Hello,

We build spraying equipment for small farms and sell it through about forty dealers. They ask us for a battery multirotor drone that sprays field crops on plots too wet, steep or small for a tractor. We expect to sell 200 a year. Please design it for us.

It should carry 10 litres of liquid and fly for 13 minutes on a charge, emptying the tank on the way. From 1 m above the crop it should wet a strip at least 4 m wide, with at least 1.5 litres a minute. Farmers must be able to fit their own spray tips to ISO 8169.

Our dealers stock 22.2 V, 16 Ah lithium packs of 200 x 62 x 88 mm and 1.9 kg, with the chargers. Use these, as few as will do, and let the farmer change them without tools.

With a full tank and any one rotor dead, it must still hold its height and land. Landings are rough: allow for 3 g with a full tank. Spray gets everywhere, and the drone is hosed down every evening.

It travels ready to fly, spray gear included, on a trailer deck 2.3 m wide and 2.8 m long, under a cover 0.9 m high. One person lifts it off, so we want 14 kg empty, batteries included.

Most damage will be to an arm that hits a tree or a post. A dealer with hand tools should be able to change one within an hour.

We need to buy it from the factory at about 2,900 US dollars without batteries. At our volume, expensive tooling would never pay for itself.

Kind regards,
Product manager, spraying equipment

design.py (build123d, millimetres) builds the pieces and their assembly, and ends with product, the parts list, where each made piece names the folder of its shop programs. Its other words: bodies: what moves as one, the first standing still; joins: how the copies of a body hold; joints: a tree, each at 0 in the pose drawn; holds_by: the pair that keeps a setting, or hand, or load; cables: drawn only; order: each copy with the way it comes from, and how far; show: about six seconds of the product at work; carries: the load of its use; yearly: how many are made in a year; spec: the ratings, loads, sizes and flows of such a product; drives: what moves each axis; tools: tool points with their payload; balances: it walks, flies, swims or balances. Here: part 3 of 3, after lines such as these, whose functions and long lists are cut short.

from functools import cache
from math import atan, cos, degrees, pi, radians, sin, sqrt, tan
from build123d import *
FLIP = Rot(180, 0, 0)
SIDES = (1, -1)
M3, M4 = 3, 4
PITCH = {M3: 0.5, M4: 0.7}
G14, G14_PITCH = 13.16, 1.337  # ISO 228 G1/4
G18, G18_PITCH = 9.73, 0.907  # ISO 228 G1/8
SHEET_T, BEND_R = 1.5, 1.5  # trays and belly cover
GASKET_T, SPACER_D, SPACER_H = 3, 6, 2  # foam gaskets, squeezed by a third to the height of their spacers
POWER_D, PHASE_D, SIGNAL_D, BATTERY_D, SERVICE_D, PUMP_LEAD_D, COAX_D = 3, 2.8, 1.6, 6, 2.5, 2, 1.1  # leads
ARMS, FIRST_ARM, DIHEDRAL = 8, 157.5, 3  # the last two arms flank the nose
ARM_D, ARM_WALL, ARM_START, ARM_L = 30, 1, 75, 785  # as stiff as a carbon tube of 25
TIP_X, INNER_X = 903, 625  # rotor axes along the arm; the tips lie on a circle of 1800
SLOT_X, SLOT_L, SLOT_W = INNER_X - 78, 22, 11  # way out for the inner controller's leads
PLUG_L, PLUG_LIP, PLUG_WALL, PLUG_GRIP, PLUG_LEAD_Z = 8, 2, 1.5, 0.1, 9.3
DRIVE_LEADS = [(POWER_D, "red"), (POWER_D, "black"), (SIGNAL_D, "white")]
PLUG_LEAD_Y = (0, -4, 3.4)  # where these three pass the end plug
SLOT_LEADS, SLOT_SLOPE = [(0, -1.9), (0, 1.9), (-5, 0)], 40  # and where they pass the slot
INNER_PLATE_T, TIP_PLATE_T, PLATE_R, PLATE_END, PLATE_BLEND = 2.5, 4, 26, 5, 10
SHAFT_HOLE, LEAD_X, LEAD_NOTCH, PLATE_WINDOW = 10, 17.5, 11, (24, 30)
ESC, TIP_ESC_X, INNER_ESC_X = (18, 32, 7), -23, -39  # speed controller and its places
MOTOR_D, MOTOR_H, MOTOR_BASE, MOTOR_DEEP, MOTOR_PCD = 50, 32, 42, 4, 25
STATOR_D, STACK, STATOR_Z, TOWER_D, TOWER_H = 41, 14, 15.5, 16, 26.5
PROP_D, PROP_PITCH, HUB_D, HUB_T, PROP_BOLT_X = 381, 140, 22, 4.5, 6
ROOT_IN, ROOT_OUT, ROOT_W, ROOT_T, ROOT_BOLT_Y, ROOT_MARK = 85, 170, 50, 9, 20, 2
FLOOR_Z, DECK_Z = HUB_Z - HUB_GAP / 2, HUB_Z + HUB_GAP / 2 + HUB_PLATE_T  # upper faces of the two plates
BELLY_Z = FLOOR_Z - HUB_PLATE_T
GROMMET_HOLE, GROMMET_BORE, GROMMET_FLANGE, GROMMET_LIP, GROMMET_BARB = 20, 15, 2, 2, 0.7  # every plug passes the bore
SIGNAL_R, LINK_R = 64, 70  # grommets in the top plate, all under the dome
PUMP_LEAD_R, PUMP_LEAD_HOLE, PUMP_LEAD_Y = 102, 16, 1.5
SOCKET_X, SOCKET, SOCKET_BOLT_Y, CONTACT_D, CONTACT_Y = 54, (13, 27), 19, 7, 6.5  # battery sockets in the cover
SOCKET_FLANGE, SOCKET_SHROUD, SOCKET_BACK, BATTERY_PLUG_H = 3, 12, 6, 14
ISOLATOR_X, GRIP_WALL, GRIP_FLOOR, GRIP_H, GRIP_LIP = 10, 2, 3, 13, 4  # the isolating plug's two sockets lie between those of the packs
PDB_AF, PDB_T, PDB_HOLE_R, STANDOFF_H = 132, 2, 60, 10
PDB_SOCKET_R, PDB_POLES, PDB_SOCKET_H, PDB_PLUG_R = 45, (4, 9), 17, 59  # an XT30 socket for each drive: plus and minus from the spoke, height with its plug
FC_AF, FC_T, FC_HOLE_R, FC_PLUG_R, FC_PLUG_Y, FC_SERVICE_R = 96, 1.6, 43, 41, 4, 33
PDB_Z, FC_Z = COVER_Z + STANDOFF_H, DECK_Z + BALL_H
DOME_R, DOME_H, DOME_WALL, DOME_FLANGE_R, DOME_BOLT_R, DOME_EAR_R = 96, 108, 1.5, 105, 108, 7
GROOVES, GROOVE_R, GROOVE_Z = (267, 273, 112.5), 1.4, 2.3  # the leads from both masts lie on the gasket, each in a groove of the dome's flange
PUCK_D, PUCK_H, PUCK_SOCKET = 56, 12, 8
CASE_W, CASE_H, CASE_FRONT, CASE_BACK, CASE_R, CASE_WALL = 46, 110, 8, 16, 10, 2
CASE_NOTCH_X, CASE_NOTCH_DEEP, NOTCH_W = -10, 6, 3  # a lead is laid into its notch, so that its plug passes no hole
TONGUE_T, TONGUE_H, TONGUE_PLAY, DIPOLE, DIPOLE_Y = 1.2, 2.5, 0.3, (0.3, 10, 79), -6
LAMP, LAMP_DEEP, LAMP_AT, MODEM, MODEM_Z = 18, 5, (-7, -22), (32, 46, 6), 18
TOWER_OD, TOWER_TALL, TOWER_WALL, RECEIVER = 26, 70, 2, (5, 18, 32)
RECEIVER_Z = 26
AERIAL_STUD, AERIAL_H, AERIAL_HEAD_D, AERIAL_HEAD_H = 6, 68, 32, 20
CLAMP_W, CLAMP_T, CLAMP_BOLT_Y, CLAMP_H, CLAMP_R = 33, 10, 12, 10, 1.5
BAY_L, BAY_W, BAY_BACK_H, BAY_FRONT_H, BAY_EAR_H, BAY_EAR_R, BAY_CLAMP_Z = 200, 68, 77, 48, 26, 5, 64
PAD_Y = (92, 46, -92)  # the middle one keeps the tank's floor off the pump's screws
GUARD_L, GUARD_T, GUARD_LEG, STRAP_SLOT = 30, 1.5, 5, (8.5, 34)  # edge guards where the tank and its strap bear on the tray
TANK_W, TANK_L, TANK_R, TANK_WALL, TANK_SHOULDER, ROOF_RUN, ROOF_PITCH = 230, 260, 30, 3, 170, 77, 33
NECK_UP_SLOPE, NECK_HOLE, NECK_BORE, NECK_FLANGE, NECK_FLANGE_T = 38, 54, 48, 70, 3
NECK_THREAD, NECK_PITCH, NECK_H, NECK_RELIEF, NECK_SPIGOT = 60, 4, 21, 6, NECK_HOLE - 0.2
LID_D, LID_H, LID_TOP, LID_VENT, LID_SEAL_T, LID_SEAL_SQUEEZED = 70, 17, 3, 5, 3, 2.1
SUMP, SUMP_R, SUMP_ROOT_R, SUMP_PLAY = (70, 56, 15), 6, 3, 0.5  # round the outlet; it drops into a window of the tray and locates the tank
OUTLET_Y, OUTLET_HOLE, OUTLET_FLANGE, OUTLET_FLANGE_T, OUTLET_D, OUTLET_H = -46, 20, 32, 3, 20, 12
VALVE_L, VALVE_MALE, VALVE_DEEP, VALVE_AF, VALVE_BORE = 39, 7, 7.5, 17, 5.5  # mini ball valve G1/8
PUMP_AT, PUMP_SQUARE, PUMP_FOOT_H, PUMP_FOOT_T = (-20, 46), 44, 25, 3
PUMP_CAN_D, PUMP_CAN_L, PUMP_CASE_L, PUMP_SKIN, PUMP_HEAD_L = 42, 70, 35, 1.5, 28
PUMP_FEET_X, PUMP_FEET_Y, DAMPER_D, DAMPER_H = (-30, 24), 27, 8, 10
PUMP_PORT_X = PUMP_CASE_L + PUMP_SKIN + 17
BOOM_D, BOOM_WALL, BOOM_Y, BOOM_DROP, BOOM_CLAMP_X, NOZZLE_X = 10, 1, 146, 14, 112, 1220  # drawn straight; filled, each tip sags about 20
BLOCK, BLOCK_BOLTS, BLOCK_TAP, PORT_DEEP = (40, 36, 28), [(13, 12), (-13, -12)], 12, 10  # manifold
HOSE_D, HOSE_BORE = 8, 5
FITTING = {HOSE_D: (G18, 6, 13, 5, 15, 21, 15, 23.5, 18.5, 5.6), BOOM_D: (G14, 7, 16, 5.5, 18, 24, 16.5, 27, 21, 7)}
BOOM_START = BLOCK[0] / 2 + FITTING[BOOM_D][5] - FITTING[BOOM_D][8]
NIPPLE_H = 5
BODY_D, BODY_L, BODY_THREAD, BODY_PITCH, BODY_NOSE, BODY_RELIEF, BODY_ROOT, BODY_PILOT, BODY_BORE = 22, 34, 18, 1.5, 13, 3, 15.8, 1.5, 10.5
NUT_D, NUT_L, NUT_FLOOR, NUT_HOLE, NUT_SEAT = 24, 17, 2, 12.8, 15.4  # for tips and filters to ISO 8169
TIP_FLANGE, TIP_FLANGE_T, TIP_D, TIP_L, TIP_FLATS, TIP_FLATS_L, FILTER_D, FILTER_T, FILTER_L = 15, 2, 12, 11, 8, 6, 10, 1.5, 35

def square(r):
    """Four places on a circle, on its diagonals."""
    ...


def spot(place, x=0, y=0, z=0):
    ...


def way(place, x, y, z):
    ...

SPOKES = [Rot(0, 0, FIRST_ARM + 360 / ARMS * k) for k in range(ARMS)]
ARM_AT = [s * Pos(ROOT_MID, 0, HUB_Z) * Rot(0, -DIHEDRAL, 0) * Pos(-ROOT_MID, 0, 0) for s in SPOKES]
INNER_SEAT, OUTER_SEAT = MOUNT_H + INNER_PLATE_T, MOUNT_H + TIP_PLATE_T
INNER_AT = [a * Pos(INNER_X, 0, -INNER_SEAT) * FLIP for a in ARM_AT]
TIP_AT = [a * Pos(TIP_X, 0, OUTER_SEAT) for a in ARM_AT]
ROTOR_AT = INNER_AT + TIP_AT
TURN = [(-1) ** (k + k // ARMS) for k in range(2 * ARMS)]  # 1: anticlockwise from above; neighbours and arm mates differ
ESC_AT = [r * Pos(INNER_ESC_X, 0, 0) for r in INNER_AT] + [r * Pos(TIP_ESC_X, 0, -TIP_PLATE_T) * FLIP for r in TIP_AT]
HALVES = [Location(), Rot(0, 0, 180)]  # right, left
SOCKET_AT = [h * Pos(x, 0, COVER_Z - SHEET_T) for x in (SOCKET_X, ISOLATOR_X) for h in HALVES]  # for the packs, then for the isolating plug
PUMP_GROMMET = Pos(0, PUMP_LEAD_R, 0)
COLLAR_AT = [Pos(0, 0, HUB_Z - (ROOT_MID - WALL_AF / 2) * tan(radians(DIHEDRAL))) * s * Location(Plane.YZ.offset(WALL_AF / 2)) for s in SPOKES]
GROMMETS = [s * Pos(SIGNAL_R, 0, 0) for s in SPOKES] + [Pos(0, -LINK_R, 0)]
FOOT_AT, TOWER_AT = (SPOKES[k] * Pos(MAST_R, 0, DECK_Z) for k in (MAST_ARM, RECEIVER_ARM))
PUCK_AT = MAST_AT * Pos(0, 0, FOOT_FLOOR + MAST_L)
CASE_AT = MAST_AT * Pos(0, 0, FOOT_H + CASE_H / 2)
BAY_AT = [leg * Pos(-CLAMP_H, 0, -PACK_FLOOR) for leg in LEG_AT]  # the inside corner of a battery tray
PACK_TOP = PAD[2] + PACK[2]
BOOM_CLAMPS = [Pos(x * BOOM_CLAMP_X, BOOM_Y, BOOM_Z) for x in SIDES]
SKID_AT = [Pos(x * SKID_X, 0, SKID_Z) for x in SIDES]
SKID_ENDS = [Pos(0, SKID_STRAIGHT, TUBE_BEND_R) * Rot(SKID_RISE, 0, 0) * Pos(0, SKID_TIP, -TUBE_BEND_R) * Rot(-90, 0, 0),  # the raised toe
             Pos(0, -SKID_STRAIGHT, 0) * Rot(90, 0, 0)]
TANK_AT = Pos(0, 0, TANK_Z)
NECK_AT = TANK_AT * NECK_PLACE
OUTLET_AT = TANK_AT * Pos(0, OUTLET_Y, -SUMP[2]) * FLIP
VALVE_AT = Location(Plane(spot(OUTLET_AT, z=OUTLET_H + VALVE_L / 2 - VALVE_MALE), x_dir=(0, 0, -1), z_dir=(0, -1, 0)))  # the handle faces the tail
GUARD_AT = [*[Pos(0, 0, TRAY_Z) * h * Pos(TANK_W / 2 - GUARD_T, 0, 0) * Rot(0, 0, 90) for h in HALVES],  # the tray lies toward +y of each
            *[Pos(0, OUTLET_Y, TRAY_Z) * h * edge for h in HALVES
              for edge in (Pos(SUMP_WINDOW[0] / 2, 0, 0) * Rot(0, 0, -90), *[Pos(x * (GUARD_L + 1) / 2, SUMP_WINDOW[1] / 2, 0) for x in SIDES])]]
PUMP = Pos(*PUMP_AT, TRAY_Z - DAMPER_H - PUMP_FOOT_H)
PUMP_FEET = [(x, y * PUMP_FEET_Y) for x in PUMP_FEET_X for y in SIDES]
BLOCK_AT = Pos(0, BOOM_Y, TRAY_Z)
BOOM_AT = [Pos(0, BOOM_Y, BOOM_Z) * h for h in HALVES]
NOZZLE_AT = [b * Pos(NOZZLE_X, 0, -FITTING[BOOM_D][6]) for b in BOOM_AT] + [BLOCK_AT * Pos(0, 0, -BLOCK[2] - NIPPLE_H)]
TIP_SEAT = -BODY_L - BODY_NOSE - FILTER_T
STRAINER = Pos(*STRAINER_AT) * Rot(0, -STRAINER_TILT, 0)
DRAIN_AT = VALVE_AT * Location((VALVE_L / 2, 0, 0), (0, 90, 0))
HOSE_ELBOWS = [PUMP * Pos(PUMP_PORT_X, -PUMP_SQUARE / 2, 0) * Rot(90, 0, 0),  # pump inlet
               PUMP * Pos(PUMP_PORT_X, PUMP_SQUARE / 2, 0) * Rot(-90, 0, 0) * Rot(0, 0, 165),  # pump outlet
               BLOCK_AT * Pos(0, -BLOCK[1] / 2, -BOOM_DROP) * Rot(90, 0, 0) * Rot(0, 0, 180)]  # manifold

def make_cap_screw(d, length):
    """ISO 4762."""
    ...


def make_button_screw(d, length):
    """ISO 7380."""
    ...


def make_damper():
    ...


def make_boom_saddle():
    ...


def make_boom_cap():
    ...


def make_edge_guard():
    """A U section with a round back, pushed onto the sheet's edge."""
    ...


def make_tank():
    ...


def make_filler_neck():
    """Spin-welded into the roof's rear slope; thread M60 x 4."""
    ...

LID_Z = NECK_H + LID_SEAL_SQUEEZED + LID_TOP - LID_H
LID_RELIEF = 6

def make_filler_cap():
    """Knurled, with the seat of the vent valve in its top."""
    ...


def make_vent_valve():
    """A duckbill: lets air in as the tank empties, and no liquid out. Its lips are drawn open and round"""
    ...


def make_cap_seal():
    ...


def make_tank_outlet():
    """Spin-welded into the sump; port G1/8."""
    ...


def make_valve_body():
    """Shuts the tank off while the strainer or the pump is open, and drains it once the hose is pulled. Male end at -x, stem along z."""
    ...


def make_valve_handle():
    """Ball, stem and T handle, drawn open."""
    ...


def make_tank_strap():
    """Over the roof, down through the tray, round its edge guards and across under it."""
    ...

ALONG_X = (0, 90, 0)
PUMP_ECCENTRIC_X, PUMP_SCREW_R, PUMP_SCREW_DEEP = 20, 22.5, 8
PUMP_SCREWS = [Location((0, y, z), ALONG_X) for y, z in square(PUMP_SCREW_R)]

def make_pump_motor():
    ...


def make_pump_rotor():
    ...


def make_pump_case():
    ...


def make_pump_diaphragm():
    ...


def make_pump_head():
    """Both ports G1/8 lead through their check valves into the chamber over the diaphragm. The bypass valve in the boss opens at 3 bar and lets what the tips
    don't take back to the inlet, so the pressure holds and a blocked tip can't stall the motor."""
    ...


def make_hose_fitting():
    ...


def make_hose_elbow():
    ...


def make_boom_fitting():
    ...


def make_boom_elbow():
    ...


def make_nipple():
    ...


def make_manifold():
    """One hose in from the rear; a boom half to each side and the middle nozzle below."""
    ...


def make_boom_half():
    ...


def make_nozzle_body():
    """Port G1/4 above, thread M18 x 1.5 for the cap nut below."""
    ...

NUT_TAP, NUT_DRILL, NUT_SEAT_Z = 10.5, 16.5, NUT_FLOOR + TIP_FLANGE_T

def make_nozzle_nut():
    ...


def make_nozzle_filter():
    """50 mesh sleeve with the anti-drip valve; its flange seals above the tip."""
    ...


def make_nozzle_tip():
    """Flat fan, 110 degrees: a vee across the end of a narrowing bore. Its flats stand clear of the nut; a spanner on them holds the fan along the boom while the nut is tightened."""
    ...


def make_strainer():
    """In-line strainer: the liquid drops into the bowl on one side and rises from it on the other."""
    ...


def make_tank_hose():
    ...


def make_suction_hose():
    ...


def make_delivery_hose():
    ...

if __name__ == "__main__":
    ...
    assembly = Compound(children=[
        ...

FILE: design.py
        *[g * make_edge_guard() for g in GUARD_AT],  # Edge guard
        TANK_AT * make_tank(),  # Tank-1
        TANK_AT * make_tank_strap(),  # Tank strap-1
        NECK_AT * make_filler_neck(),  # Filler neck-1
        NECK_AT * Pos(0, 0, LID_Z) * make_filler_cap(),  # Filler cap-1
        NECK_AT * Pos(0, 0, LID_Z + LID_H) * make_vent_valve(),  # Vent valve-1
        NECK_AT * Pos(0, 0, NECK_H + LID_SEAL_SQUEEZED - LID_SEAL_T) * make_cap_seal(),  # Cap seal-1
        OUTLET_AT * make_tank_outlet(),  # Tank outlet-1
        VALVE_AT * make_valve_body(),  # Valve body-1
        VALVE_AT * make_valve_handle(),  # Valve handle-1
        DRAIN_AT * make_hose_fitting(),  # Hose fitting-1
        STRAINER * make_strainer(),  # Strainer-1
        PUMP * make_pump_motor(),  # Pump motor-1
        PUMP * make_pump_rotor(),  # Pump rotor-1
        PUMP * make_pump_case(),  # Pump case-1
        PUMP * make_pump_diaphragm(),  # Pump diaphragm-1
        PUMP * make_pump_head(),  # Pump head-1
        *[PUMP * Pos(PUMP_CASE_L + PUMP_SKIN + PUMP_HEAD_L, 0, 0) * s * make_cap_screw(M3, 35) for s in PUMP_SCREWS],  # Pump screw
        *[PUMP * Pos(x, y, PUMP_FOOT_H) * make_damper() for x, y in PUMP_FEET],  # Damper
        *[PUMP * Pos(x, y, PUMP_FOOT_H + DAMPER_H + SHEET_T) * make_button_screw(M3, 5) for x, y in PUMP_FEET],  # Damper screw
        *[PUMP * Pos(x, y, PUMP_FOOT_H - PUMP_FOOT_T) * FLIP * make_button_screw(M3, 6) for x, y in PUMP_FEET],  # Pump foot screw
        *[e * make_hose_elbow() for e in HOSE_ELBOWS],  # Hose elbow
        Location() * make_tank_hose(),  # Tank hose-1
        Location() * make_suction_hose(),  # Suction hose-1
        Location() * make_delivery_hose(),  # Delivery hose-1
        BLOCK_AT * make_manifold(),  # Manifold-1
        *[BLOCK_AT * Pos(x, y, SHEET_T) * make_button_screw(M4, 10) for x, y in BLOCK_BOLTS],  # Manifold screw
        *[b * Pos(BLOCK[0] / 2, 0, 0) * Rot(*ALONG_X) * make_boom_fitting() for b in BOOM_AT],  # Boom fitting
        *[b * Pos(BOOM_START, 0, 0) * Rot(*ALONG_X) * make_boom_half() for b in BOOM_AT],  # Boom half
        *[c * make_boom_saddle() for c in BOOM_CLAMPS],  # Boom saddle
        *[c * FLIP * make_boom_cap() for c in BOOM_CLAMPS],  # Boom cap
        *[c * Pos(0, y * CLAMP_BOLT_Y, BOOM_DROP + SHEET_T) * make_button_screw(M4, 25) for c in BOOM_CLAMPS for y in SIDES],  # Boom screw
        *[n * Rot(0, 0, 180) * make_boom_elbow() for n in NOZZLE_AT[:2]],  # Boom elbow
        NOZZLE_AT[2] * make_nipple(),  # Nipple-1
        *[n * make_nozzle_body() for n in NOZZLE_AT],  # Nozzle body
        *[n * Pos(0, 0, TIP_SEAT) * make_nozzle_filter() for n in NOZZLE_AT],  # Nozzle filter
        *[n * Pos(0, 0, TIP_SEAT) * make_nozzle_tip() for n in NOZZLE_AT],  # Nozzle tip
        *[n * Pos(0, 0, TIP_SEAT - TIP_FLANGE_T - NUT_FLOOR) * make_nozzle_nut() for n in NOZZLE_AT],  # Nozzle nut
    ])


def copies(name, count, first=1):
    return [f"{name}-{k}" for k in range(first, first + count)]


def some(name, k, each):
    """The copies that belong to the k-th place, where each place has so many."""
    return copies(name, each, k * each + 1)


def thread(male, d, pitch, start, end):
    return {"male": male, "d": d, "pitch": pitch, "from": start, "to": end}


def made(name, material, finish, **more):
    return {"folder": name, "material": material, "finish": finish, **more}


def bought(name, material, finish, grams, **more):
    return {"bought": name, "material": material, "finish": finish, "grams": grams, **more}


def stainless(size):
    return {"bought": size, "material": "stainless steel 304", "finish": "stainless steel"}


def fitting_thread(tube):
    d, length = FITTING[tube][:2]
    return [thread(True, d, G14_PITCH if d == G14 else G18_PITCH, (0, 0, 0), (0, 0, -length))]


ALLOY, SHEET, BLACK, RED, BARE = "aluminium 6061-T6", "aluminium 5052-H32", "black anodised", "#a8281e anodised", "aluminium"
MOTOR = "brushless outrunner motor 4114, 400 KV, 22.2 V, 550 W, shaft 4"
DIAPHRAGM_PUMP = "diaphragm pump with DC motor 24 V 30 W, 3 l/min, 5 bar, ports G1/8, built-in bypass valve set to 3 bar"
VALVE = "mini ball valve G1/8, male to female, T handle, 15 bar"
HOSE = "polyurethane hose 8 x 5"
SPACER = bought("nylon round spacer M3 x 2, plain, outside 6", "PA6", "black plastic", 0.05)
# The coloured plastics are light-stabilised grades, and all foam has closed cells; both go by the plain name
PIECES = {
    "Leg hoop": made("leg_hoop", ALLOY, BARE),
    "Skid": made("skid", ALLOY, BARE),
    "Side rail": made("side_rail", ALLOY, BARE),
    "Cross bar": made("cross_bar", ALLOY, BARE),
    "Tray lug": made("tray_lug", ALLOY, BARE),
    "Foot sleeve": made("foot_sleeve", "foam", "#3a3532 rubber"),
    "Skid plug": bought("ribbed plug for round tube 16 x 1.5", "LDPE", "light grey plastic", 0.9),
    "Frame saddle": made("frame_saddle", ALLOY, BLACK),
    "Frame cap": made("frame_cap", ALLOY, BLACK),
    "Battery tray": made("battery_tray", SHEET, BARE),
    "Battery": bought("lithium polymer battery pack 6S 22.2 V 16 Ah 15C, with short-circuit protection delayed 50 ms, thermistor and balance lead", "lithium polymer", "#7d2622 plastic", 1900),
    "Battery strap": bought("hook-and-loop battery strap 20 x 400 with buckle", "nylon webbing", "black fabric", 7, flexible=True),
    "Bottom plate": made("bottom_plate", ALLOY, BLACK),
    "Belly cover": made("belly_cover", SHEET, BLACK),
    "Cover gasket": made("cover_gasket", "foam", "black rubber"),
    "Cover spacer": SPACER,
    "Top plate": made("top_plate", ALLOY, BLACK),
    "Hub wall": made("hub_wall", "PA12", "black plastic"),
    "Wall gasket": made("wall_gasket", "foam", "black rubber"),
    "Arm collar": made("arm_collar", "foam", "black rubber"),
    "Short root clamp": made("short_root_clamp", ALLOY, BLACK),
    "Tall root clamp": made("tall_root_clamp", ALLOY, BLACK),
    "Battery socket": bought("keyed two-pole panel connector with a sealed flange, 7 mm contacts, 150 A, 250 A for 10 s", "PA66 and brass", "black plastic", 15),
    "Battery plug": bought("keyed two-pole anti-spark plug, 7 mm contacts, 150 A, 250 A for 10 s", "PA66 and brass", "black plastic", 13),
    "Loop plug": bought("keyed two-pole anti-spark loop plug, 7 mm contacts bridged inside, 150 A, 250 A for 10 s", "PA66 and brass", "#a8281e plastic", 17),
    "Isolator grip": made("isolator_grip", "PA12", "#a8281e plastic"),
    "Grommet": bought("push-in cable grommet 24 x 20 x 15, groove 2", "rubber", "black rubber", 1.2, flexible=True),
    "Pump grommet": bought("slit sealing grommet for a 16 mm hole and two 2 mm leads, groove 2", "rubber", "black rubber", 1.6, flexible=True),
    "Standoff": bought("hexagon standoff M3 x 10, female-female, 5.5 across flats, brass", "brass", "brass", 1.76,
                       threads=[thread(False, M3, PITCH[M3], (0, 0, z), (0, 0, STANDOFF_H / 2)) for z in (0, STANDOFF_H)]),
    "Damper": bought("rubber vibration mount 8 x 10 M3, two tapped holes", "rubber and steel", "black rubber", 1.5,
                     threads=[thread(False, M3, PITCH[M3], (0, 0, z), (0, 0, end)) for z, end in ((0, 4.5), (DAMPER_H, DAMPER_H - 4.5))]),
    "Damping ball": bought("hollow silicone damping ball for 6 mm holes, 30 Shore A, 0.25 N/mm", "silicone", "blue rubber", 0.4, flexible=True),
    "Power board": made("power_board", "FR4", "green"),
    "Flight controller": made("flight_controller", "FR4", "green"),
    "Dome gasket": made("dome_gasket", "foam", "black rubber"),
    "Dome spacer": SPACER,
    "Dome": made("dome", "ASA", "#2c3038 plastic"),
    "Mast foot": made("mast_foot", ALLOY, BLACK),
    "Mast": made("mast", "phenolic laminate", "black plastic"),
    "Mast pin": bought("slotted spring pin ISO 8752 3 x 16", "stainless steel 304", "stainless steel", 0.55),
    "Satellite receiver": bought("GNSS receiver with compass, 5 V 0.3 W, in a 56 mm puck with a keyed socket", "ABS", "dark grey plastic", 28),
    "Radio case": made("radio_case", "PA12", "#23222c plastic"),
    "Radio lid": made("radio_lid", "PA12", "#23222c plastic"),
    "Status lamp": bought("RGB LED status lamp module 5 V 1 W", "PC", "#b9a0ff plastic", 4),
    "Data radio": bought("telemetry radio module 900 MHz, varnished, with U.FL aerial socket, 5 V 0.5 W", "FR4", "nickel", 14),
    "Data aerial": bought("self-adhesive film dipole 900 MHz, 79 x 10, with coaxial lead and U.FL plug", "polyimide and copper", "black plastic", 1),
    "Receiver tower": made("receiver_tower", "PA12", "black plastic"),
    "Receiver": bought("radio control receiver 2.4 GHz, 5 V 0.3 W, serial output", "ABS", "black plastic", 5),
    "Aerial": bought("mushroom aerial 2.4 GHz with M6 bulkhead stud", "ABS", "grey plastic", 12, threads=[thread(True, AERIAL_STUD, 1, (0, 0, 0), (0, 0, -7))]),
    "Arm tube": made("arm_tube", ALLOY, BLACK),
    "Root insert": made("root_insert", ALLOY, BARE),
    "Bolt sleeve": made("bolt_sleeve", "acetal (POM)", "white plastic"),
    "Arm plug": made("arm_plug", "TPE", "black rubber"),
    "Arm grommet": bought("oval slit membrane grommet for a 22 x 11 slot, 1 mm wall", "rubber", "black rubber", 0.6, flexible=True),
    "Inner plate": made("inner_plate", ALLOY, BLACK),
    "Tip plate": made("tip_plate", ALLOY, BLACK),
    "Nose plate": made("tip_plate", ALLOY, RED),
    "Mount saddle": made("mount_saddle", ALLOY, BLACK),
    "Nose saddle": made("mount_saddle", ALLOY, RED),
    "Mount cap": made("mount_cap", ALLOY, BLACK),
    "Nose cap": made("mount_cap", ALLOY, RED),
    "Mount pin": bought("slotted spring pin ISO 8752 3 x 4", "stainless steel 304", "stainless steel", 0.14),
    "Speed controller": bought("brushless speed controller 40 A, 6S 25.2 V, with two 330 uF 35 V polymer input capacitors, potted on a heat spreader, with flying leads",
                               "aluminium and epoxy", BLACK, 15),
    "Motor base": bought(MOTOR, "aluminium 7075", BLACK, 18, threads=[thread(False, M3, PITCH[M3], (x, y, 0), (x, y, MOTOR_DEEP)) for x, y in square(MOTOR_PCD / 2)]),
    "Motor stator": bought(MOTOR, "copper on silicon steel", "copper", 72),
    "Motor bearing": bought(MOTOR, "bearing steel", "steel", 1.7),
    "Motor bell": bought(MOTOR, "aluminium and steel", BLACK, 58,
                         threads=[thread(False, M3, PITCH[M3], (x * PROP_BOLT_X, 0, MOTOR_H), (x * PROP_BOLT_X, 0, MOTOR_H - 4.2)) for x in SIDES]),
    "Propeller CCW": bought("carbon propeller 15 x 5.5, anticlockwise", "carbon composite", "#33363a plastic", 22),
    "Propeller CW": bought("carbon propeller 15 x 5.5, clockwise", "carbon composite", "#33363a plastic", 22),
    "Propeller cap": made("propeller_cap", ALLOY, BLACK),
    "Tank tray": made("tank_tray", SHEET, RED),
    "Tank pad": made("foam_strip", "foam", "black rubber"),
    "Bay lining": made("foam_strip", "foam", "black rubber"),
    "End pad": made("end_pad", "foam", "black rubber"),
    "Edge guard": bought("rubber U edge guard for 1.5 mm sheet, cut to 30", "rubber EPDM", "black rubber", 0.8),
    "Tank": made("tank", "HDPE", "#5f7899 plastic"),
    "Tank strap": bought("cam buckle lashing strap 25 x 1000", "polyester webbing", "black fabric", 40, flexible=True),
    "Filler neck": made("filler_neck", "HDPE", "#5f7899 plastic"),
    "Filler cap": made("filler_cap", "PP", "#233f78 plastic"),
    "Cap seal": made("cap_seal", "foam", "white plastic"),  # polyethylene foam, squeezed by 30%
    "Vent valve": bought("snap-in duckbill check valve for a 5 mm hole, 3 mm wall", "rubber FKM", "black rubber", 0.3),
    "Tank outlet": made("tank_outlet", "HDPE", "#5f7899 plastic"),
    "Valve body": bought(VALVE, "brass", "nickel", 45, threads=[thread(True, G18, G18_PITCH, (-VALVE_L / 2, 0, 0), (VALVE_MALE - VALVE_L / 2, 0, 0)),
                                                               thread(False, G18, G18_PITCH, (VALVE_L / 2, 0, 0), (VALVE_L / 2 - VALVE_DEEP, 0, 0))]),
    "Valve handle": bought(VALVE, "aluminium", "black paint", 6),
    "Strainer": bought("in-line bowl strainer, 50 mesh, 8 mm push-in ports", "PP", "black plastic", 24),
    "Pump motor": bought(DIAPHRAGM_PUMP, "steel and ferrite", "black paint", 150),
    "Pump rotor": bought(DIAPHRAGM_PUMP, "copper on silicon steel", "copper", 110),
    "Pump case": bought(DIAPHRAGM_PUMP, "PA6-GF30", "black plastic", 45,
                        threads=[thread(False, M3, PITCH[M3], (PUMP_CASE_L, y, z), (PUMP_CASE_L - PUMP_SCREW_DEEP, y, z)) for y, z in square(PUMP_SCREW_R)]),
    "Pump diaphragm": bought(DIAPHRAGM_PUMP, "rubber FKM", "black rubber", 10),
    "Pump head": bought(DIAPHRAGM_PUMP, "PP", "black plastic", 40,
                        threads=[thread(False, G18, G18_PITCH, (PUMP_PORT_X, y * PUMP_SQUARE / 2, 0), (PUMP_PORT_X, y * (PUMP_SQUARE / 2 - 8), 0)) for y in SIDES]),
    "Hose fitting": bought("plastic push-in connector for liquids, G1/8 to 8 mm tube, 10 bar", "PBT", "black plastic", 5, threads=fitting_thread(HOSE_D)),
    "Hose elbow": bought("plastic push-in angle connector for liquids, G1/8 to 8 mm tube, 10 bar", "PBT", "black plastic", 7, threads=fitting_thread(HOSE_D)),
    "Boom fitting": bought("plastic compression connector with nut and ferrule, G1/4 to 10 mm metal tube, 10 bar", "PP", "black plastic", 7, threads=fitting_thread(BOOM_D)),
    "Boom elbow": bought("plastic compression angle connector with nut and ferrule, G1/4 to 10 mm metal tube, 10 bar", "PP", "black plastic", 11, threads=fitting_thread(BOOM_D)),
    "Nipple": bought("hexagon nipple G1/4 with face seals", "PP", "black plastic", 3,
                     threads=[thread(True, G14, G14_PITCH, (0, 0, 0), (0, 0, -7)), thread(True, G14, G14_PITCH, (0, 0, NIPPLE_H), (0, 0, NIPPLE_H + 7))]),
    "Tank hose": bought(HOSE, "TPU", "black rubber", 6, flexible=True, tube=HOSE_D),
    "Suction hose": bought(HOSE, "TPU", "black rubber", 7, flexible=True, tube=HOSE_D),
    "Delivery hose": bought(HOSE, "TPU", "black rubber", 17, flexible=True, tube=HOSE_D),
    "Manifold": made("manifold", "acetal (POM)", "black plastic"),
    "Boom half": made("boom_half", ALLOY, BLACK),
    "Boom saddle": made("boom_saddle", ALLOY, RED),

    "Boom cap": made("boom_cap", ALLOY, RED),
    "Nozzle body": made("nozzle_body", "acetal (POM)", "black plastic",
                        threads=[thread(True, BODY_THREAD, BODY_PITCH, (0, 0, BODY_PILOT - BODY_L - BODY_NOSE), (0, 0, -BODY_L - BODY_RELIEF))]),
    "Nozzle nut": made("nozzle_nut", "acetal (POM)", "#17734c plastic", threads=[thread(False, BODY_THREAD, BODY_PITCH, (0, 0, NUT_L), (0, 0, NUT_L - NUT_TAP))]),
    "Nozzle filter": bought("nozzle filter 50 mesh with anti-drip valve 0.7 bar, flange 15", "PP", "blue plastic", 2),
    "Nozzle tip": bought("flat fan spray tip 110-015 to ISO 8169, with 8 mm flats, 0.6 l/min at 3 bar", "acetal", "#17734c plastic", 1),
    # A screw in a metal thread without a nylon ring gets medium thread locker. Clamp screws: M4 1.2 N m, M3 0.6 N m, which the thin tubes bear
    "Clinch nut": stainless("CLINCH M3"),
    "Hoop nut": stainless("CLINCH M4"),
    "Lid screw": stainless("TAPPING 2.2x6.5"),
    "Aerial nut": stainless("ISO4035 M6"),
    "Root bolt": stainless("ISO4762 M4x50"),
    "Cross bolt": stainless("ISO4762 M3x50"),
    "Mount screw": stainless("ISO4762 M3x30"),
    "Pump screw": stainless("ISO4762 M3x35"),
    "Cross nut": stainless("ISO10511 M3"),
    **{name: stainless("ISO10511 M4") for name in ("Root nut", "Tray nut")},
    **{name: stainless("ISO7380 " + size) for name, size in {
        "Hoop screw": "M4x25", "Bay screw": "M4x20", "Tray bolt": "M4x10", "Manifold screw": "M4x10", "Boom screw": "M4x25", "Socket screw": "M3x8", "Cover screw": "M3x8",
        "Damper screw": "M3x5", "Pump foot screw": "M3x6", "Board screw": "M3x5", "Dome screw": "M3x8", "Foot screw": "M3x8", "Motor screw": "M3x6", "Tip motor screw": "M3x8",
        "Propeller screw": "M3x10"}.items()},
}
PIECES["Filler neck"]["threads"] = [thread(True, NECK_THREAD, NECK_PITCH, (0, 0, NECK_H), (0, 0, NECK_FLANGE_T + NECK_RELIEF))]
PIECES["Filler cap"]["threads"] = [thread(False, NECK_THREAD, NECK_PITCH, (0, 0, 0), (0, 0, LID_H - LID_TOP - LID_RELIEF))]

ROTORS = [f"{ring_name} rotor {k + 1}" for ring_name in ("inner", "outer") for k in range(ARMS)]
PROPS = [f"Propeller {'CCW' if turn > 0 else 'CW'}-{TURN[:k + 1].count(turn)}" for k, turn in enumerate(TURN)]
PLATES = copies("Inner plate", ARMS) + copies("Tip plate", ARMS - 2) + copies("Nose plate", 2)
SADDLES = copies("Mount saddle", 4 * ARMS - 4) + copies("Nose saddle", 4)
CAPS = copies("Mount cap", 4 * ARMS - 4) + copies("Nose cap", 4)
ROOT_LOWER = copies("Short root clamp", ARMS) + copies("Tall root clamp", ARMS, ARMS + 1)
ROOT_UPPER = copies("Tall root clamp", ARMS) + copies("Short root clamp", ARMS, ARMS + 1)

JOINS = [
    # TIG welds on the coped ends and the lugs of the landing frame, which stays bare
    *[[hoop, other, "weld"] for hoop in copies("Leg hoop", 2) for other in copies("Skid", 2) + copies("Side rail", 2)],
    *[[bar, rail, "weld"] for bar in copies("Cross bar", 2) for rail in copies("Side rail", 2)],
    *[[lug, f"Cross bar-{k + 1}", "weld"] for k in range(2) for lug in some("Tray lug", k, 2)],
    *[[name, f"Skid-{k + 1}", "press"] for k in range(2) for name in some("Foot sleeve", k, 2) + some("Skid plug", k, 2)],
    *[[strap, f"{held}-{k + 1}", "tie"] for k in range(2) for strap in some("Battery strap", k, 2) for held in ("Battery", "Battery tray")],  # closed by hook and loop
    *[[f"{name}-{k + 1}", f"Arm tube-{k + 1}", how] for k in range(ARMS) for name, how in (("Root insert", "glue"), ("Arm plug", "press"), ("Arm grommet", "snap"))],
    *[[f"Mount pin-{k + 1}", saddle, "press"] for k, saddle in enumerate(SADDLES[::2])], ["Mast pin-1", "Mast foot-1", "press"],
    *[[f"Speed controller-{k + 1}", plate, "glue"] for k, plate in enumerate(PLATES)],  # thermal adhesive
    *[[nut, "Bottom plate-1", "press"] for nut in copies("Clinch nut", 8) + copies("Hoop nut", 8)],
    *[[nut, "Top plate-1", "press"] for nut in copies("Clinch nut", 8, 9)],
    *[[nut, "Belly cover-1", "press"] for nut in copies("Clinch nut", 8, 17)],
    *[[name, "Top plate-1", "snap"] for name in copies("Grommet", len(GROMMETS)) + copies("Damping ball", 4)],
    *[["Flight controller-1", ball, "snap"] for ball in copies("Damping ball", 4)],
    ["Hub wall-1", "Bottom plate-1", "glue"], ["Cover gasket-1", "Belly cover-1", "glue"],  # the wall in silicone; all foam is self-adhesive
    *[[foam, "Hub wall-1", "glue"] for foam in ["Wall gasket-1"] + copies("Arm collar", ARMS)],
    ["Pump grommet-1", "Bottom plate-1", "snap"], ["Vent valve-1", "Filler cap-1", "snap"],
    *[[f"Battery plug-{k}", f"Battery socket-{k}", "press"] for k in (1, 2)],  # plugged in by hand and held by sprung contacts
    *[[f"Loop plug-{k}", f"Battery socket-{k + 2}", "press"] for k in (1, 2)], *[[f"Loop plug-{k}", "Isolator grip-1", "glue"] for k in (1, 2)],
    ["Dome gasket-1", "Top plate-1", "glue"], ["Satellite receiver-1", "Mast-1", "glue"], ["Radio case-1", "Mast-1", "glue"],
    ["Status lamp-1", "Radio lid-1", "glue"], ["Data radio-1", "Radio lid-1", "glue"], ["Data aerial-1", "Radio case-1", "glue"], ["Receiver-1", "Receiver tower-1", "glue"],
    *[[pad, "Tank tray-1", "glue"] for pad in copies("Tank pad", len(PAD_Y)) + copies("Edge guard", len(GUARD_AT))],
    *[[pad, f"Battery tray-{k + 1}", "glue"] for k in range(2) for pad in some("Bay lining", k, 4) + some("End pad", k, 2)],
    *[["Tank strap-1", held, "tie"] for held in ["Tank-1"] + copies("Edge guard", 2)],  # closed by its cam buckle
    ["Filler neck-1", "Tank-1", "weld"], ["Tank outlet-1", "Tank-1", "weld"],  # spin welds
    # the hoses are pushed in by hand and held by collets that a collar frees
    *[[a, b, "press"] for a, b in (("Tank hose-1", "Hose fitting-1"), ("Tank hose-1", "Strainer-1"), ("Suction hose-1", "Strainer-1"), ("Suction hose-1", "Hose elbow-1"),
                                   ("Delivery hose-1", "Hose elbow-2"), ("Delivery hose-1", "Hose elbow-3"))],
    *[[f"{name}-{k}", f"Boom half-{k}", "clamp"] for k in (1, 2) for name in ("Boom fitting", "Boom elbow")],  # the nuts also hold the end nozzles' aim
]

WORLD, ABOVE, BELOW = Location(), (0, 0, 1), (0, 0, -1)


def put(names, side=None, travel=30, place=WORLD, **more):
    """A step of assembly; side is the way the pieces come from, in the frame of place."""
    step = {"put": [names] if isinstance(names, str) else names, **more}
    return {**step, "from": way(place, *side), "travel": travel} if side else step


def group(name, *steps):
    return {"group": name, "steps": list(steps)}


def drive_steps(k):
    """A motor and its controller on their plate."""
    at = ROTOR_AT[k]
    return group(f"drive {k + 1}", put(PLATES[k]),
                 put([f"Motor {part}-{k + 1}" for part in ("base", "stator", "bell")] + some("Motor bearing", k, 2), ABOVE, 20, at),
                 put(some("Motor screw" if k < ARMS else "Tip motor screw", k % ARMS, 4), BELOW, 12, at),
                 put(f"Speed controller-{k + 1}", ABOVE, 40, ESC_AT[k]))


def arm_steps(k):
    at, steps = ARM_AT[k], []
    for r in (k, k + ARMS):
        steps += [put(SADDLES[2 * r:2 * r + 2], ABOVE, 20, ROTOR_AT[r]), put(f"Mount pin-{r + 1}", ABOVE, 10, ROTOR_AT[r]), put(CAPS[2 * r:2 * r + 2], BELOW, 20, ROTOR_AT[r]),
                  put(f"@drive {r + 1}", ABOVE, 20, ROTOR_AT[r]), put(some("Mount screw", r, 4), ABOVE, 45, ROTOR_AT[r])]
    return [group(f"insert {k + 1}", put(f"Root insert-{k + 1}"), put(f"Bolt sleeve-{k + 1}", ABOVE, 35)),
            group(f"arm {k + 1}", put(f"Arm tube-{k + 1}"), put(f"@insert {k + 1}", (-1, 0, 0), 30, at), put(f"Arm grommet-{k + 1}", BELOW, 15, at),
                  put(f"Arm plug-{k + 1}", (1, 0, 0), 15, at), *steps)]


def nozzle_steps(k):
    n = k + 1
    return group(f"nozzle {n}", put(f"Nozzle body-{n}"), put(f"Nozzle filter-{n}", BELOW), put(f"Nozzle tip-{n}", BELOW), put(f"Nozzle nut-{n}", BELOW),
                 put(f"Boom elbow-{n}" if k < 2 else "Nipple-1", ABOVE))


def propeller_steps(k):
    return [put(name, ABOVE, 20, ROTOR_AT[k]) for name in (PROPS[k], f"Propeller cap-{k + 1}", some("Propeller screw", k, 2))]


ORDER = [
    group("cradle", put("Side rail-1"), put(copies("Cross bar", 2), (-1, 0, 0)), put("Side rail-2", (-1, 0, 0)), put(copies("Tray lug", 4), ABOVE)),
    put("Leg hoop-1"), put("@cradle", (0, -1, 0)), put("Leg hoop-2", (0, -1, 0)), put(copies("Skid", 2), BELOW),
    *[put(f"Foot sleeve-{2 * k + 1}", along=f"Skid-{k + 1}") for k in range(2)], put(["Foot sleeve-2", "Foot sleeve-4"], (0, -1, 0), 80),
    *[put(f"Skid plug-{2 * k + j + 1}", ABOVE, 15, SKID_AT[k] * SKID_ENDS[j]) for k in range(2) for j in range(2)],

    group("pump", put([f"Pump {part}-1" for part in ("motor", "rotor", "case", "diaphragm", "head")]), put(copies("Pump screw", 4), (1, 0, 0), 40)),
    group("tray", put("Tank tray-1"), put(copies("Tank pad", len(PAD_Y)), ABOVE), put(copies("Damper", 4), BELOW), put(copies("Damper screw", 4), ABOVE),
          *[put(f"Edge guard-{k + 1}", path=[tuple((GUARD_LEG + 0.5) * v for v in way(at, 0, -1, 0)), (0, 0, 15)]) for k, at in enumerate(GUARD_AT)],
          put("@pump", BELOW), put(copies("Pump foot screw", 4), BELOW, 50)),
    put("@tray", path=[(0, 0, 70), (0, 400, 0)]), put(copies("Tray bolt", 4), ABOVE), put(copies("Tray nut", 4), BELOW),
    *[put(f"Hose elbow-{k + 1}", ABOVE, 10, HOSE_ELBOWS[k]) for k in range(2)],
    *[nozzle_steps(k) for k in range(3)],
    group("manifold", put("Manifold-1"), *[put(f"Boom fitting-{k + 1}", (1, 0, 0), 15, BOOM_AT[k]) for k in range(2)], put("Hose elbow-3", (0, -1, 0), 15), put("@nozzle 3", BELOW)),
    put("@manifold", BELOW, 50), put(copies("Manifold screw", 2), ABOVE), put(copies("Boom saddle", 2), BELOW),
    *[put(name, (1, 0, 0), 40, BOOM_AT[k]) for k in range(2) for name in (f"Boom half-{k + 1}", f"@nozzle {k + 1}")],
    put(copies("Boom cap", 2), BELOW), put(copies("Boom screw", 4), ABOVE),
    *[step for k in range(2) for step in (put(some("Frame saddle", k + 2, 2), (-1, 0, 0), 20, BAY_AT[k]), put(some("Frame cap", k, 2), (1, 0, 0), 20, BAY_AT[k]),
                                          put(f"Battery tray-{k + 1}", (-1, 0, 0), 90, BAY_AT[k]), put(some("Bay screw", k, 4), (-1, 0, 0), 30, BAY_AT[k]),
                                          put(some("Bay lining", k, 4), ABOVE, 80, BAY_AT[k]), put(some("End pad", k, 2), ABOVE, 80, BAY_AT[k]))],

    # The hub is stacked on its bolts, with the nuts a turn loose; each arm slides in and takes its cross bolt, and then the nuts are tightened
    group("hub floor", put("Bottom plate-1"), put(copies("Clinch nut", 8) + copies("Hoop nut", 8), ABOVE), put("Hub wall-1", ABOVE), put("Wall gasket-1", ABOVE),
          *[put(f"Arm collar-{k + 1}", ABOVE, 70, at) for k, at in enumerate(COLLAR_AT)], put("Pump grommet-1", BELOW)),
    group("hub", put("Top plate-1"), put(copies("Clinch nut", 8, 9), BELOW), put(copies("Grommet", len(GROMMETS)) + copies("Damping ball", 4), ABOVE),
          put(copies("Root bolt", 4 * ARMS), ABOVE, 55), put(ROOT_UPPER, BELOW, 55), put(ROOT_LOWER, BELOW, 55), put("@hub floor", BELOW, 55),
          put(copies("Root nut", 4 * ARMS), BELOW, 15)),
    put(copies("Frame saddle", 4), ABOVE), put("@hub", ABOVE), put(copies("Frame saddle", 4, 9), BELOW), put(copies("Hoop screw", 8), BELOW),
    *[drive_steps(k) for k in range(2 * ARMS)], *[step for k in range(ARMS) for step in arm_steps(k)],
    *[step for k in range(ARMS) for step in (put(f"@arm {k + 1}", (1, 0, 0), 115, ARM_AT[k]), put(f"Cross bolt-{k + 1}", ABOVE, 55), put(f"Cross nut-{k + 1}", BELOW, 15))],
    group("power unit", put("Belly cover-1"), put(copies("Clinch nut", 8, 17), ABOVE), put("Cover gasket-1", ABOVE), put(copies("Cover spacer", ARMS), ABOVE),
          put(copies("Battery socket", 4), BELOW), put(copies("Socket screw", 8), BELOW),
          put(copies("Standoff", 4), ABOVE), put(copies("Board screw", 4), BELOW), put("Power board-1", ABOVE), put(copies("Board screw", 4, 5), ABOVE)),
    put("@power unit", BELOW, 40), put(copies("Cover screw", ARMS), BELOW), put("Flight controller-1", ABOVE),
    group("mast", put("Mast foot-1"), put("Mast-1", ABOVE), put("Mast pin-1", (1, 0, 0), 25, FOOT_AT)),
    group("case", put("Radio case-1"), put("Data aerial-1", (0, -1, 0))),
    group("tower", put("Receiver tower-1"), put("Aerial-1", ABOVE), put("Aerial nut-1", BELOW, 80), put("Receiver-1", BELOW, 70)),
    group("lid", put("Radio lid-1"), put(["Status lamp-1", "Data radio-1"], (0, 1, 0))),
    put("@mast", ABOVE), put("@tower", ABOVE), put(copies("Foot screw", 4), ABOVE),
    put("Dome gasket-1", ABOVE, 170), put(copies("Dome spacer", 4), ABOVE), put("Dome-1", ABOVE, 170), put(copies("Dome screw", 4), ABOVE),
    put("@case", ABOVE, 140), put("@lid", (0, -1, 0)), put(copies("Lid screw", 4), (0, -1, 0)), put("Satellite receiver-1", ABOVE),

    group("tank", put("Tank-1"), put("Filler neck-1", ABOVE, 20, NECK_AT), put("Tank outlet-1", BELOW), put("Cap seal-1", ABOVE, 20, NECK_AT), put("Filler cap-1", ABOVE, 30, NECK_AT),
          put("Vent valve-1", ABOVE, 20, NECK_AT)),
    put("@tank", path=[(0, 0, SUMP[2] + OUTLET_H + 3), (0, -400, 0)]), put("Tank strap-1", in_place="tied"),
    put(["Valve body-1", "Valve handle-1"], BELOW), put("Hose fitting-1", BELOW),
    # the hoses are bent into place by hand
    put("Tank hose-1", in_place="threaded"), put("Strainer-1", (1, 0, 0), 20, STRAINER), put("Suction hose-1", in_place="threaded"), put("Delivery hose-1", in_place="threaded"),
    *[step for k in range(2 * ARMS) for step in propeller_steps(k)],
    *[put(f"Battery-{k + 1}", path=[tuple((BAY_FRONT_H - 2) * v for v in way(BAY_AT[k], 0, 0, 1)), tuple(75 * v for v in way(BAY_AT[k], 1, 0, 0)),
                                    (80 * SIDES[k], 0, -150), (0, -1100, 0)]) for k in range(2)],
    put(copies("Battery strap", 4), in_place="tied"), put(copies("Battery plug", 2), BELOW, 15),
    group("isolator", put("Isolator grip-1"), put(copies("Loop plug", 2), ABOVE)), put("@isolator", BELOW, 15),
]


def lead(d, colour, *points):
    """A cable through (place, point, direction) on the airframe."""
    return {"d": d, "finish": colour + " rubber", "through": [["airframe", spot(place, *at), way(place, *heading)] for place, at, heading in points]}


OUT, IN = (1, 0, 0), (-1, 0, 0)
POLES = ((1, "red"), (-1, "black"))
PDB_TOP, FC_TOP = PDB_Z + PDB_T, FC_Z + FC_T
MODEM_PLUG = (CASE_NOTCH_X, 4 - CASE_BACK, MODEM_Z + 5 - MODEM[1] / 2)
LEAD_Z = DECK_Z + SPACER_H + GROOVE_Z  # of a lead on the dome's gasket
ARCH = 3 * POWER_D + 0.5  # bend radius of a supply lead


def arm_leads(k):
    """From the boards through the tube to both controllers, and on to the motors. Each drive's three leads keep to one side of the cross bolt's sleeve."""
    spoke, arm, inner, tip = SPOKES[k], ARM_AT[k], INNER_AT[k], TIP_AT[k]
    slot, wall, plug = SLOT_X - INNER_X, ARM_D / 2 - ARM_WALL - INNER_SEAT, ARM_START + ARM_L - TIP_X
    slope, rise = (1, 0, tan(radians(SLOT_SLOPE))), PDB_TOP + PDB_SOCKET_H

    def to_inner(x, y):
        return [(arm, (SLOT_X - 80, 4 + y, -4 - x), OUT), (inner, (slot + x - 24, -y, wall - 9 + x / 2), OUT),
                *[(inner, (slot + x + run, -y, wall + run * slope[2]), slope) for run in (-3, 3)],
                *[(inner, (INNER_ESC_X - ESC[0] / 2 - run, -y, 3.5 - x / 2), OUT) for run in (6, 0)]]

    def to_tip(y):
        z = PLUG_LEAD_Z - OUTER_SEAT
        return [(arm, (SLOT_X - 80, y - 4, 8), OUT), (tip, (plug - 40, y, z), OUT), (tip, (plug + PLUG_LIP, y, z), OUT), (tip, (TIP_ESC_X - ESC[0] / 2, y, z + 3), (1, 0, 0.7))]

    def from_power_board(y, beside):
        return [(spoke, (PDB_SOCKET_R, y, PDB_TOP), ABOVE), (spoke, (PDB_SOCKET_R, y, rise), ABOVE), (spoke, (PDB_SOCKET_R + ARCH, y, rise + ARCH), OUT),
                (arm, (ARM_START + 4, beside, 1), OUT), (arm, (ROOT_OUT, beside, 1), OUT)]

    def from_controller(side):
        y, top = side * FC_PLUG_Y, FC_TOP + 8
        return [(spoke, (FC_PLUG_R, y, FC_TOP), ABOVE), (spoke, (FC_PLUG_R, y, top), ABOVE), (spoke, ((FC_PLUG_R + SIGNAL_R) / 2, y, top + 11), OUT),
                (spoke, (SIGNAL_R, side, top), BELOW), (spoke, (SIGNAL_R, side, DECK_Z - 6), BELOW), (arm, (ARM_START - 1, 2 * side, 8), (1, 0.3 * side, 0)),
                (arm, (ROOT_IN, 5 * side, 7), OUT), (arm, (ROOT_OUT, 5 * side, 7), OUT)]

    leads = []
    for side, ends in ((1, [to_inner(x, y) for x, y in SLOT_LEADS]), (-1, [to_tip(y) for y in PLUG_LEAD_Y])):
        starts = [*[from_power_board(side * y, side * beside) for y, beside in zip(PDB_POLES, (5.5, 9))], from_controller(side)]
        leads += [lead(d, colour, *start, *end) for (d, colour), start, end in zip(DRIVE_LEADS, starts, ends)]
    under = -TIP_PLATE_T - 5.5
    for y in (-3, 0, 3):
        leads += [lead(PHASE_D, "black", (inner, (INNER_ESC_X + ESC[0] / 2, y, 1.5), OUT), (inner, (-22.5, y, 1.5), OUT), (inner, (-16.4, y, 5.5), (1, 0, 2.2))),
                  lead(PHASE_D, "black", (tip, (TIP_ESC_X + ESC[0] / 2, y, under), OUT), (tip, (LEAD_X - 9, y, under), OUT), (tip, (LEAD_X, y, under + 9), ABOVE),
                       (tip, (LEAD_X, y, 5.5), ABOVE))]
    return leads


def battery_leads(k):
    """From a pack to its plug, and from the socket straight up into the power board; plus lies toward the nose on the right and toward the tail on the left."""
    half, bay, socket, leads = HALVES[k], BAY_AT[k], SOCKET_AT[k], []
    for side, colour in POLES:
        y, rear = side * CONTACT_Y, -SIDES[k]
        leads += [lead(BATTERY_D, colour, (bay, (BAY_W / 2, rear * 80 + y, PACK_TOP), ABOVE), (half, (160, rear * 68 + y, 512), (-1, -rear * 0.5, 0)),
                       (half, (SOCKET_X + 22, rear * 12 + y, 490), (-1, -rear * 0.6, 0)), (socket, (0, y, -SOCKET_SHROUD - BATTERY_PLUG_H), ABOVE)),
                  lead(BATTERY_D, colour, (socket, (0, y, SOCKET_BACK), ABOVE), (half, (SOCKET_X, y, PDB_Z), ABOVE)),
                  lead(BATTERY_D, "red", (SOCKET_AT[k + 2], (0, y, SOCKET_BACK), ABOVE), (half, (ISOLATOR_X, y, PDB_Z), ABOVE))]  # plus, to and from the isolating plug
    return leads


def down_to_plug(start, angle, top):
    """Over from a point in the dome to the flight controller's plug in that direction."""
    plug = Vector(spot(Rot(0, 0, angle), FC_SERVICE_R))
    run = (plug - Vector(*start[:2])).normalized()
    return [(WORLD, (*tuple(plug - run * 12)[:2], top), tuple(run)), (WORLD, (plug.X, plug.Y, top - 12), BELOW), (WORLD, (plug.X, plug.Y, FC_TOP), BELOW)]


def under_dome(groove, angle):
    """Through a groove of the dome's flange to a plug of the flight controller."""
    place = Rot(0, 0, groove)
    return [(place, (DOME_FLANGE_R + 3, 0, LEAD_Z), IN), (place, (DOME_R, 0, LEAD_Z), IN), (place, (DOME_R - 16, 0, LEAD_Z + 16), (-1, 0, 1.5)),
            *down_to_plug(spot(place, DOME_R - 16), angle, DECK_Z + 48)]


# Rails and their loads
#   22.2 V: two 16 Ah packs in parallel, 145 A in a full hover and 380 A for seconds, so 190 A in each plug; 8 AWG to the power board
#     each pack's plus crosses the board to its own loop of the isolating plug, on at least 8 mm2 of copper, like the 8 AWG lead, and only then joins the other's
#     16 speed controllers of 40 A, 9 A in hover and 24 A peak: each has a 30 A fuse, an XT30 plug, a 14 AWG pair and 660 uF at its input; three 16 AWG phases to each motor;
#       no brakes or encoders. A shorted branch blows its fuse in about 1 ms, long before the packs cut off, and fifteen rotors fly on
#     pump, 1.4 A and 3.4 A peak: 5 A slow fuse, transistor with gate driver and 5 A freewheel diode on the power board; an 18 AWG pair
#   5 V 3 A, core: fused converter on the power board; the flight controller alone, by the link lead, which also carries the battery voltage and the pump's command
#     flight controller: one signal lead with its own plug to each speed controller
#   5 V 3 A, outside: a second fused converter; satellite receiver, data radio with the lamp, and receiver, each on a plug behind a resettable fuse
#   Stop: a stick command cuts all motors and the pump; loss of the radio stops the pump and starts the flight home; pulling the isolating plug cuts everything
# A motor and its controller are soldered together on the bench and changed as one; their leads plug in at the hub, and the plugs pass the slot, the insert and the grommets.
# These leads are 60 longer, so that the power board can be lowered, and the spare length lies in the tubes. The small plugs and the spare length are not drawn
CABLES = [
    *[c for k in range(ARMS) for c in arm_leads(k)], *battery_leads(0), *battery_leads(1),
    lead(SERVICE_D, "black", (PUCK_AT, (-PUCK_D / 2, 0, 5), IN), (PUCK_AT, (-PUCK_D / 2 - 14, 0, -20), (-0.15, 0, -1)),
         (Rot(0, 0, GROOVES[0]), (DOME_FLANGE_R + 17, 0, LEAD_Z + 15), BELOW), *under_dome(GROOVES[0], 270)),
    lead(SERVICE_D, "black", (CASE_AT, MODEM_PLUG, (0, 0.4, -1)), (CASE_AT, (CASE_NOTCH_X, LAMP_DEEP + 2.5 - CASE_BACK, LAMP_AT[1]), BELOW),
         *[(CASE_AT, (CASE_NOTCH_X, CASE_NOTCH_DEEP - NOTCH_W / 2 - CASE_BACK, z - CASE_H / 2), BELOW) for z in (5, -2)],
         (CASE_AT, (CASE_NOTCH_X - 16, -10, -CASE_H / 2 - 17), (-1, 0.2, -0.15)), *under_dome(GROOVES[1], 0)),
    lead(SIGNAL_D, "black", (CASE_AT, (CASE_NOTCH_X - 4, LAMP_DEEP - CASE_BACK, LAMP_AT[1]), (0, 1, 0)), (CASE_AT, (CASE_NOTCH_X - 3, 0, LAMP_AT[1] / 2), ABOVE),
         (CASE_AT, (CASE_NOTCH_X - 2, MODEM[2] - CASE_BACK, MODEM_PLUG[2] + 2), (0, -1, 0))),  # the lamp's cores branch off at the radio
    lead(COAX_D, "grey", (CASE_AT, (MODEM[0] / 2 - 1.5, 1.6 - CASE_BACK, MODEM_Z + 15), (0, 1, 0)), (CASE_AT, (CASE_W / 2 - CASE_WALL - 1, DIPOLE_Y, 3), BELOW)),
    lead(SERVICE_D, "black", (TOWER_AT, (0, 0, RECEIVER_Z), BELOW), (TOWER_AT, (0, 0, LEAD_Z - DECK_Z + 9), BELOW), (TOWER_AT, (-9, 0, LEAD_Z - DECK_Z), IN), *under_dome(GROOVES[2], 90)),
    lead(SIGNAL_D, "black", (TOWER_AT, (0, 0, RECEIVER_Z + RECEIVER[2]), ABOVE), (TOWER_AT, (0, 0, TOWER_TALL - 7), ABOVE)),
    lead(SERVICE_D, "black", (WORLD, (0, -PDB_PLUG_R, PDB_TOP), ABOVE), *[(WORLD, (0, 4 - LINK_R, DECK_Z + z), ABOVE) for z in (-5, 12)],
         *down_to_plug((0, -LINK_R), 180, DECK_Z + 42)),
    *[lead(PUMP_LEAD_D, colour, (WORLD, (2 * side, PDB_PLUG_R, PDB_TOP), ABOVE), (WORLD, (PUMP_LEAD_Y * side, (PDB_PLUG_R + PUMP_LEAD_R) / 2, PDB_TOP + 22), (0, 1, 0)),
           *[(PUMP_GROMMET, (PUMP_LEAD_Y * side, 0, z), BELOW) for z in (FLOOR_Z + 2 * GROMMET_LIP, BELLY_Z - 2 * GROMMET_LIP)],
           (WORLD, (-70, 104 + side, 462), (-1, 0, -0.7)), (WORLD, (-140, 100 + side, 370), (-0.4, 0, -1)), (WORLD, (-165, 70 + side, 230), (0, -0.3, -1)),
           (PUMP, (-PUMP_CAN_L - 30, 4 * side, -6), OUT), (PUMP, (-PUMP_CAN_L, 6 * side, -6), OUT)) for side, colour in POLES],
]

THRUST = 27  # N of one rotor at full power
product = {
    "name": "Sixteen-rotor crop spraying drone",
    "yearly": 200,
    "pieces": PIECES,
    "bodies": {"airframe": ["Bottom plate-1"], "pump shaft": ["Pump rotor-1"], "valve handle": ["Valve handle-1"],
               **{name: [f"Motor bell-{k + 1}", PROPS[k], f"Propeller cap-{k + 1}", *some("Propeller screw", k, 2)] for k, name in enumerate(ROTORS)}},
    "joins": JOINS,
    "joints": [*[{"name": name, "type": "hinge", "on": "airframe", "moves": name, "at": spot(ROTOR_AT[k], z=STATOR_Z), "axis": way(ARM_AT[k % ARMS], 0, 0, 1)} for k, name in enumerate(ROTORS)],
               {"name": "pump", "type": "hinge", "on": "airframe", "moves": "pump shaft", "at": spot(PUMP, -PUMP_CAN_L / 2), "axis": OUT},
               {"name": "valve", "type": "hinge", "on": "airframe", "moves": "valve handle", "at": spot(VALVE_AT), "axis": way(VALVE_AT, *BELOW), "range": [0, 90],
                "holds_by": ["Valve handle-1", "Valve body-1"]}],
    "drives": [*[{"joint": name, "by": [f"Motor stator-{k + 1}", f"Motor bell-{k + 1}"], "rated": 0.3, "peak": 0.55, "speed": 42000, "brake": False} for k, name in enumerate(ROTORS)],
               {"joint": "pump", "by": ["Pump motor-1", "Pump rotor-1"], "rated": 0.06, "peak": 0.15, "speed": 21000, "brake": False}],
    "tools": [{"on": "Tank-1", "at": spot(TANK_AT, z=TANK_SHOULDER / 2), "payload_kg": 10}],  # the tank takes 11 litres to its lip
    "balances": True,  # it flies
    "carries": [{"on": ["Tank-1"], "newtons": 100}],
    "cables": CABLES,
    "order": ORDER,
    "show": [{"move": {name: 360 * turn for name, turn in zip(ROTORS, TURN)}, "seconds": 1.5},
             {"light": True, "seconds": 0.5},
             {"move": {**{name: 2880 * turn for name, turn in zip(ROTORS, TURN)}, "pump": 1440}, "seconds": 4, "steady": True}],
    "spec": {"grams": 14000, "volts": 22.2, "watts": 3200,  # hovering full, 80% efficient from pack to shaft
             "run_hours": 0.22,  # a flight in which the tank empties averages 2300 W, and leaves over a quarter of the 710 Wh
             "loads": [{"on": f"Motor base-{k + 1}", "newtons": THRUST, "way": ABOVE} for k in (0, ARMS)],
             "flows": [{"of": "water", "bar": 3, "in": spot(OUTLET_AT), "out": spot(n, z=TIP_SEAT - 2), "open": {"valve": 0}, "shut": {"valve": 90}, "bore": 2.5}
                       for n in NOZZLE_AT]},
}
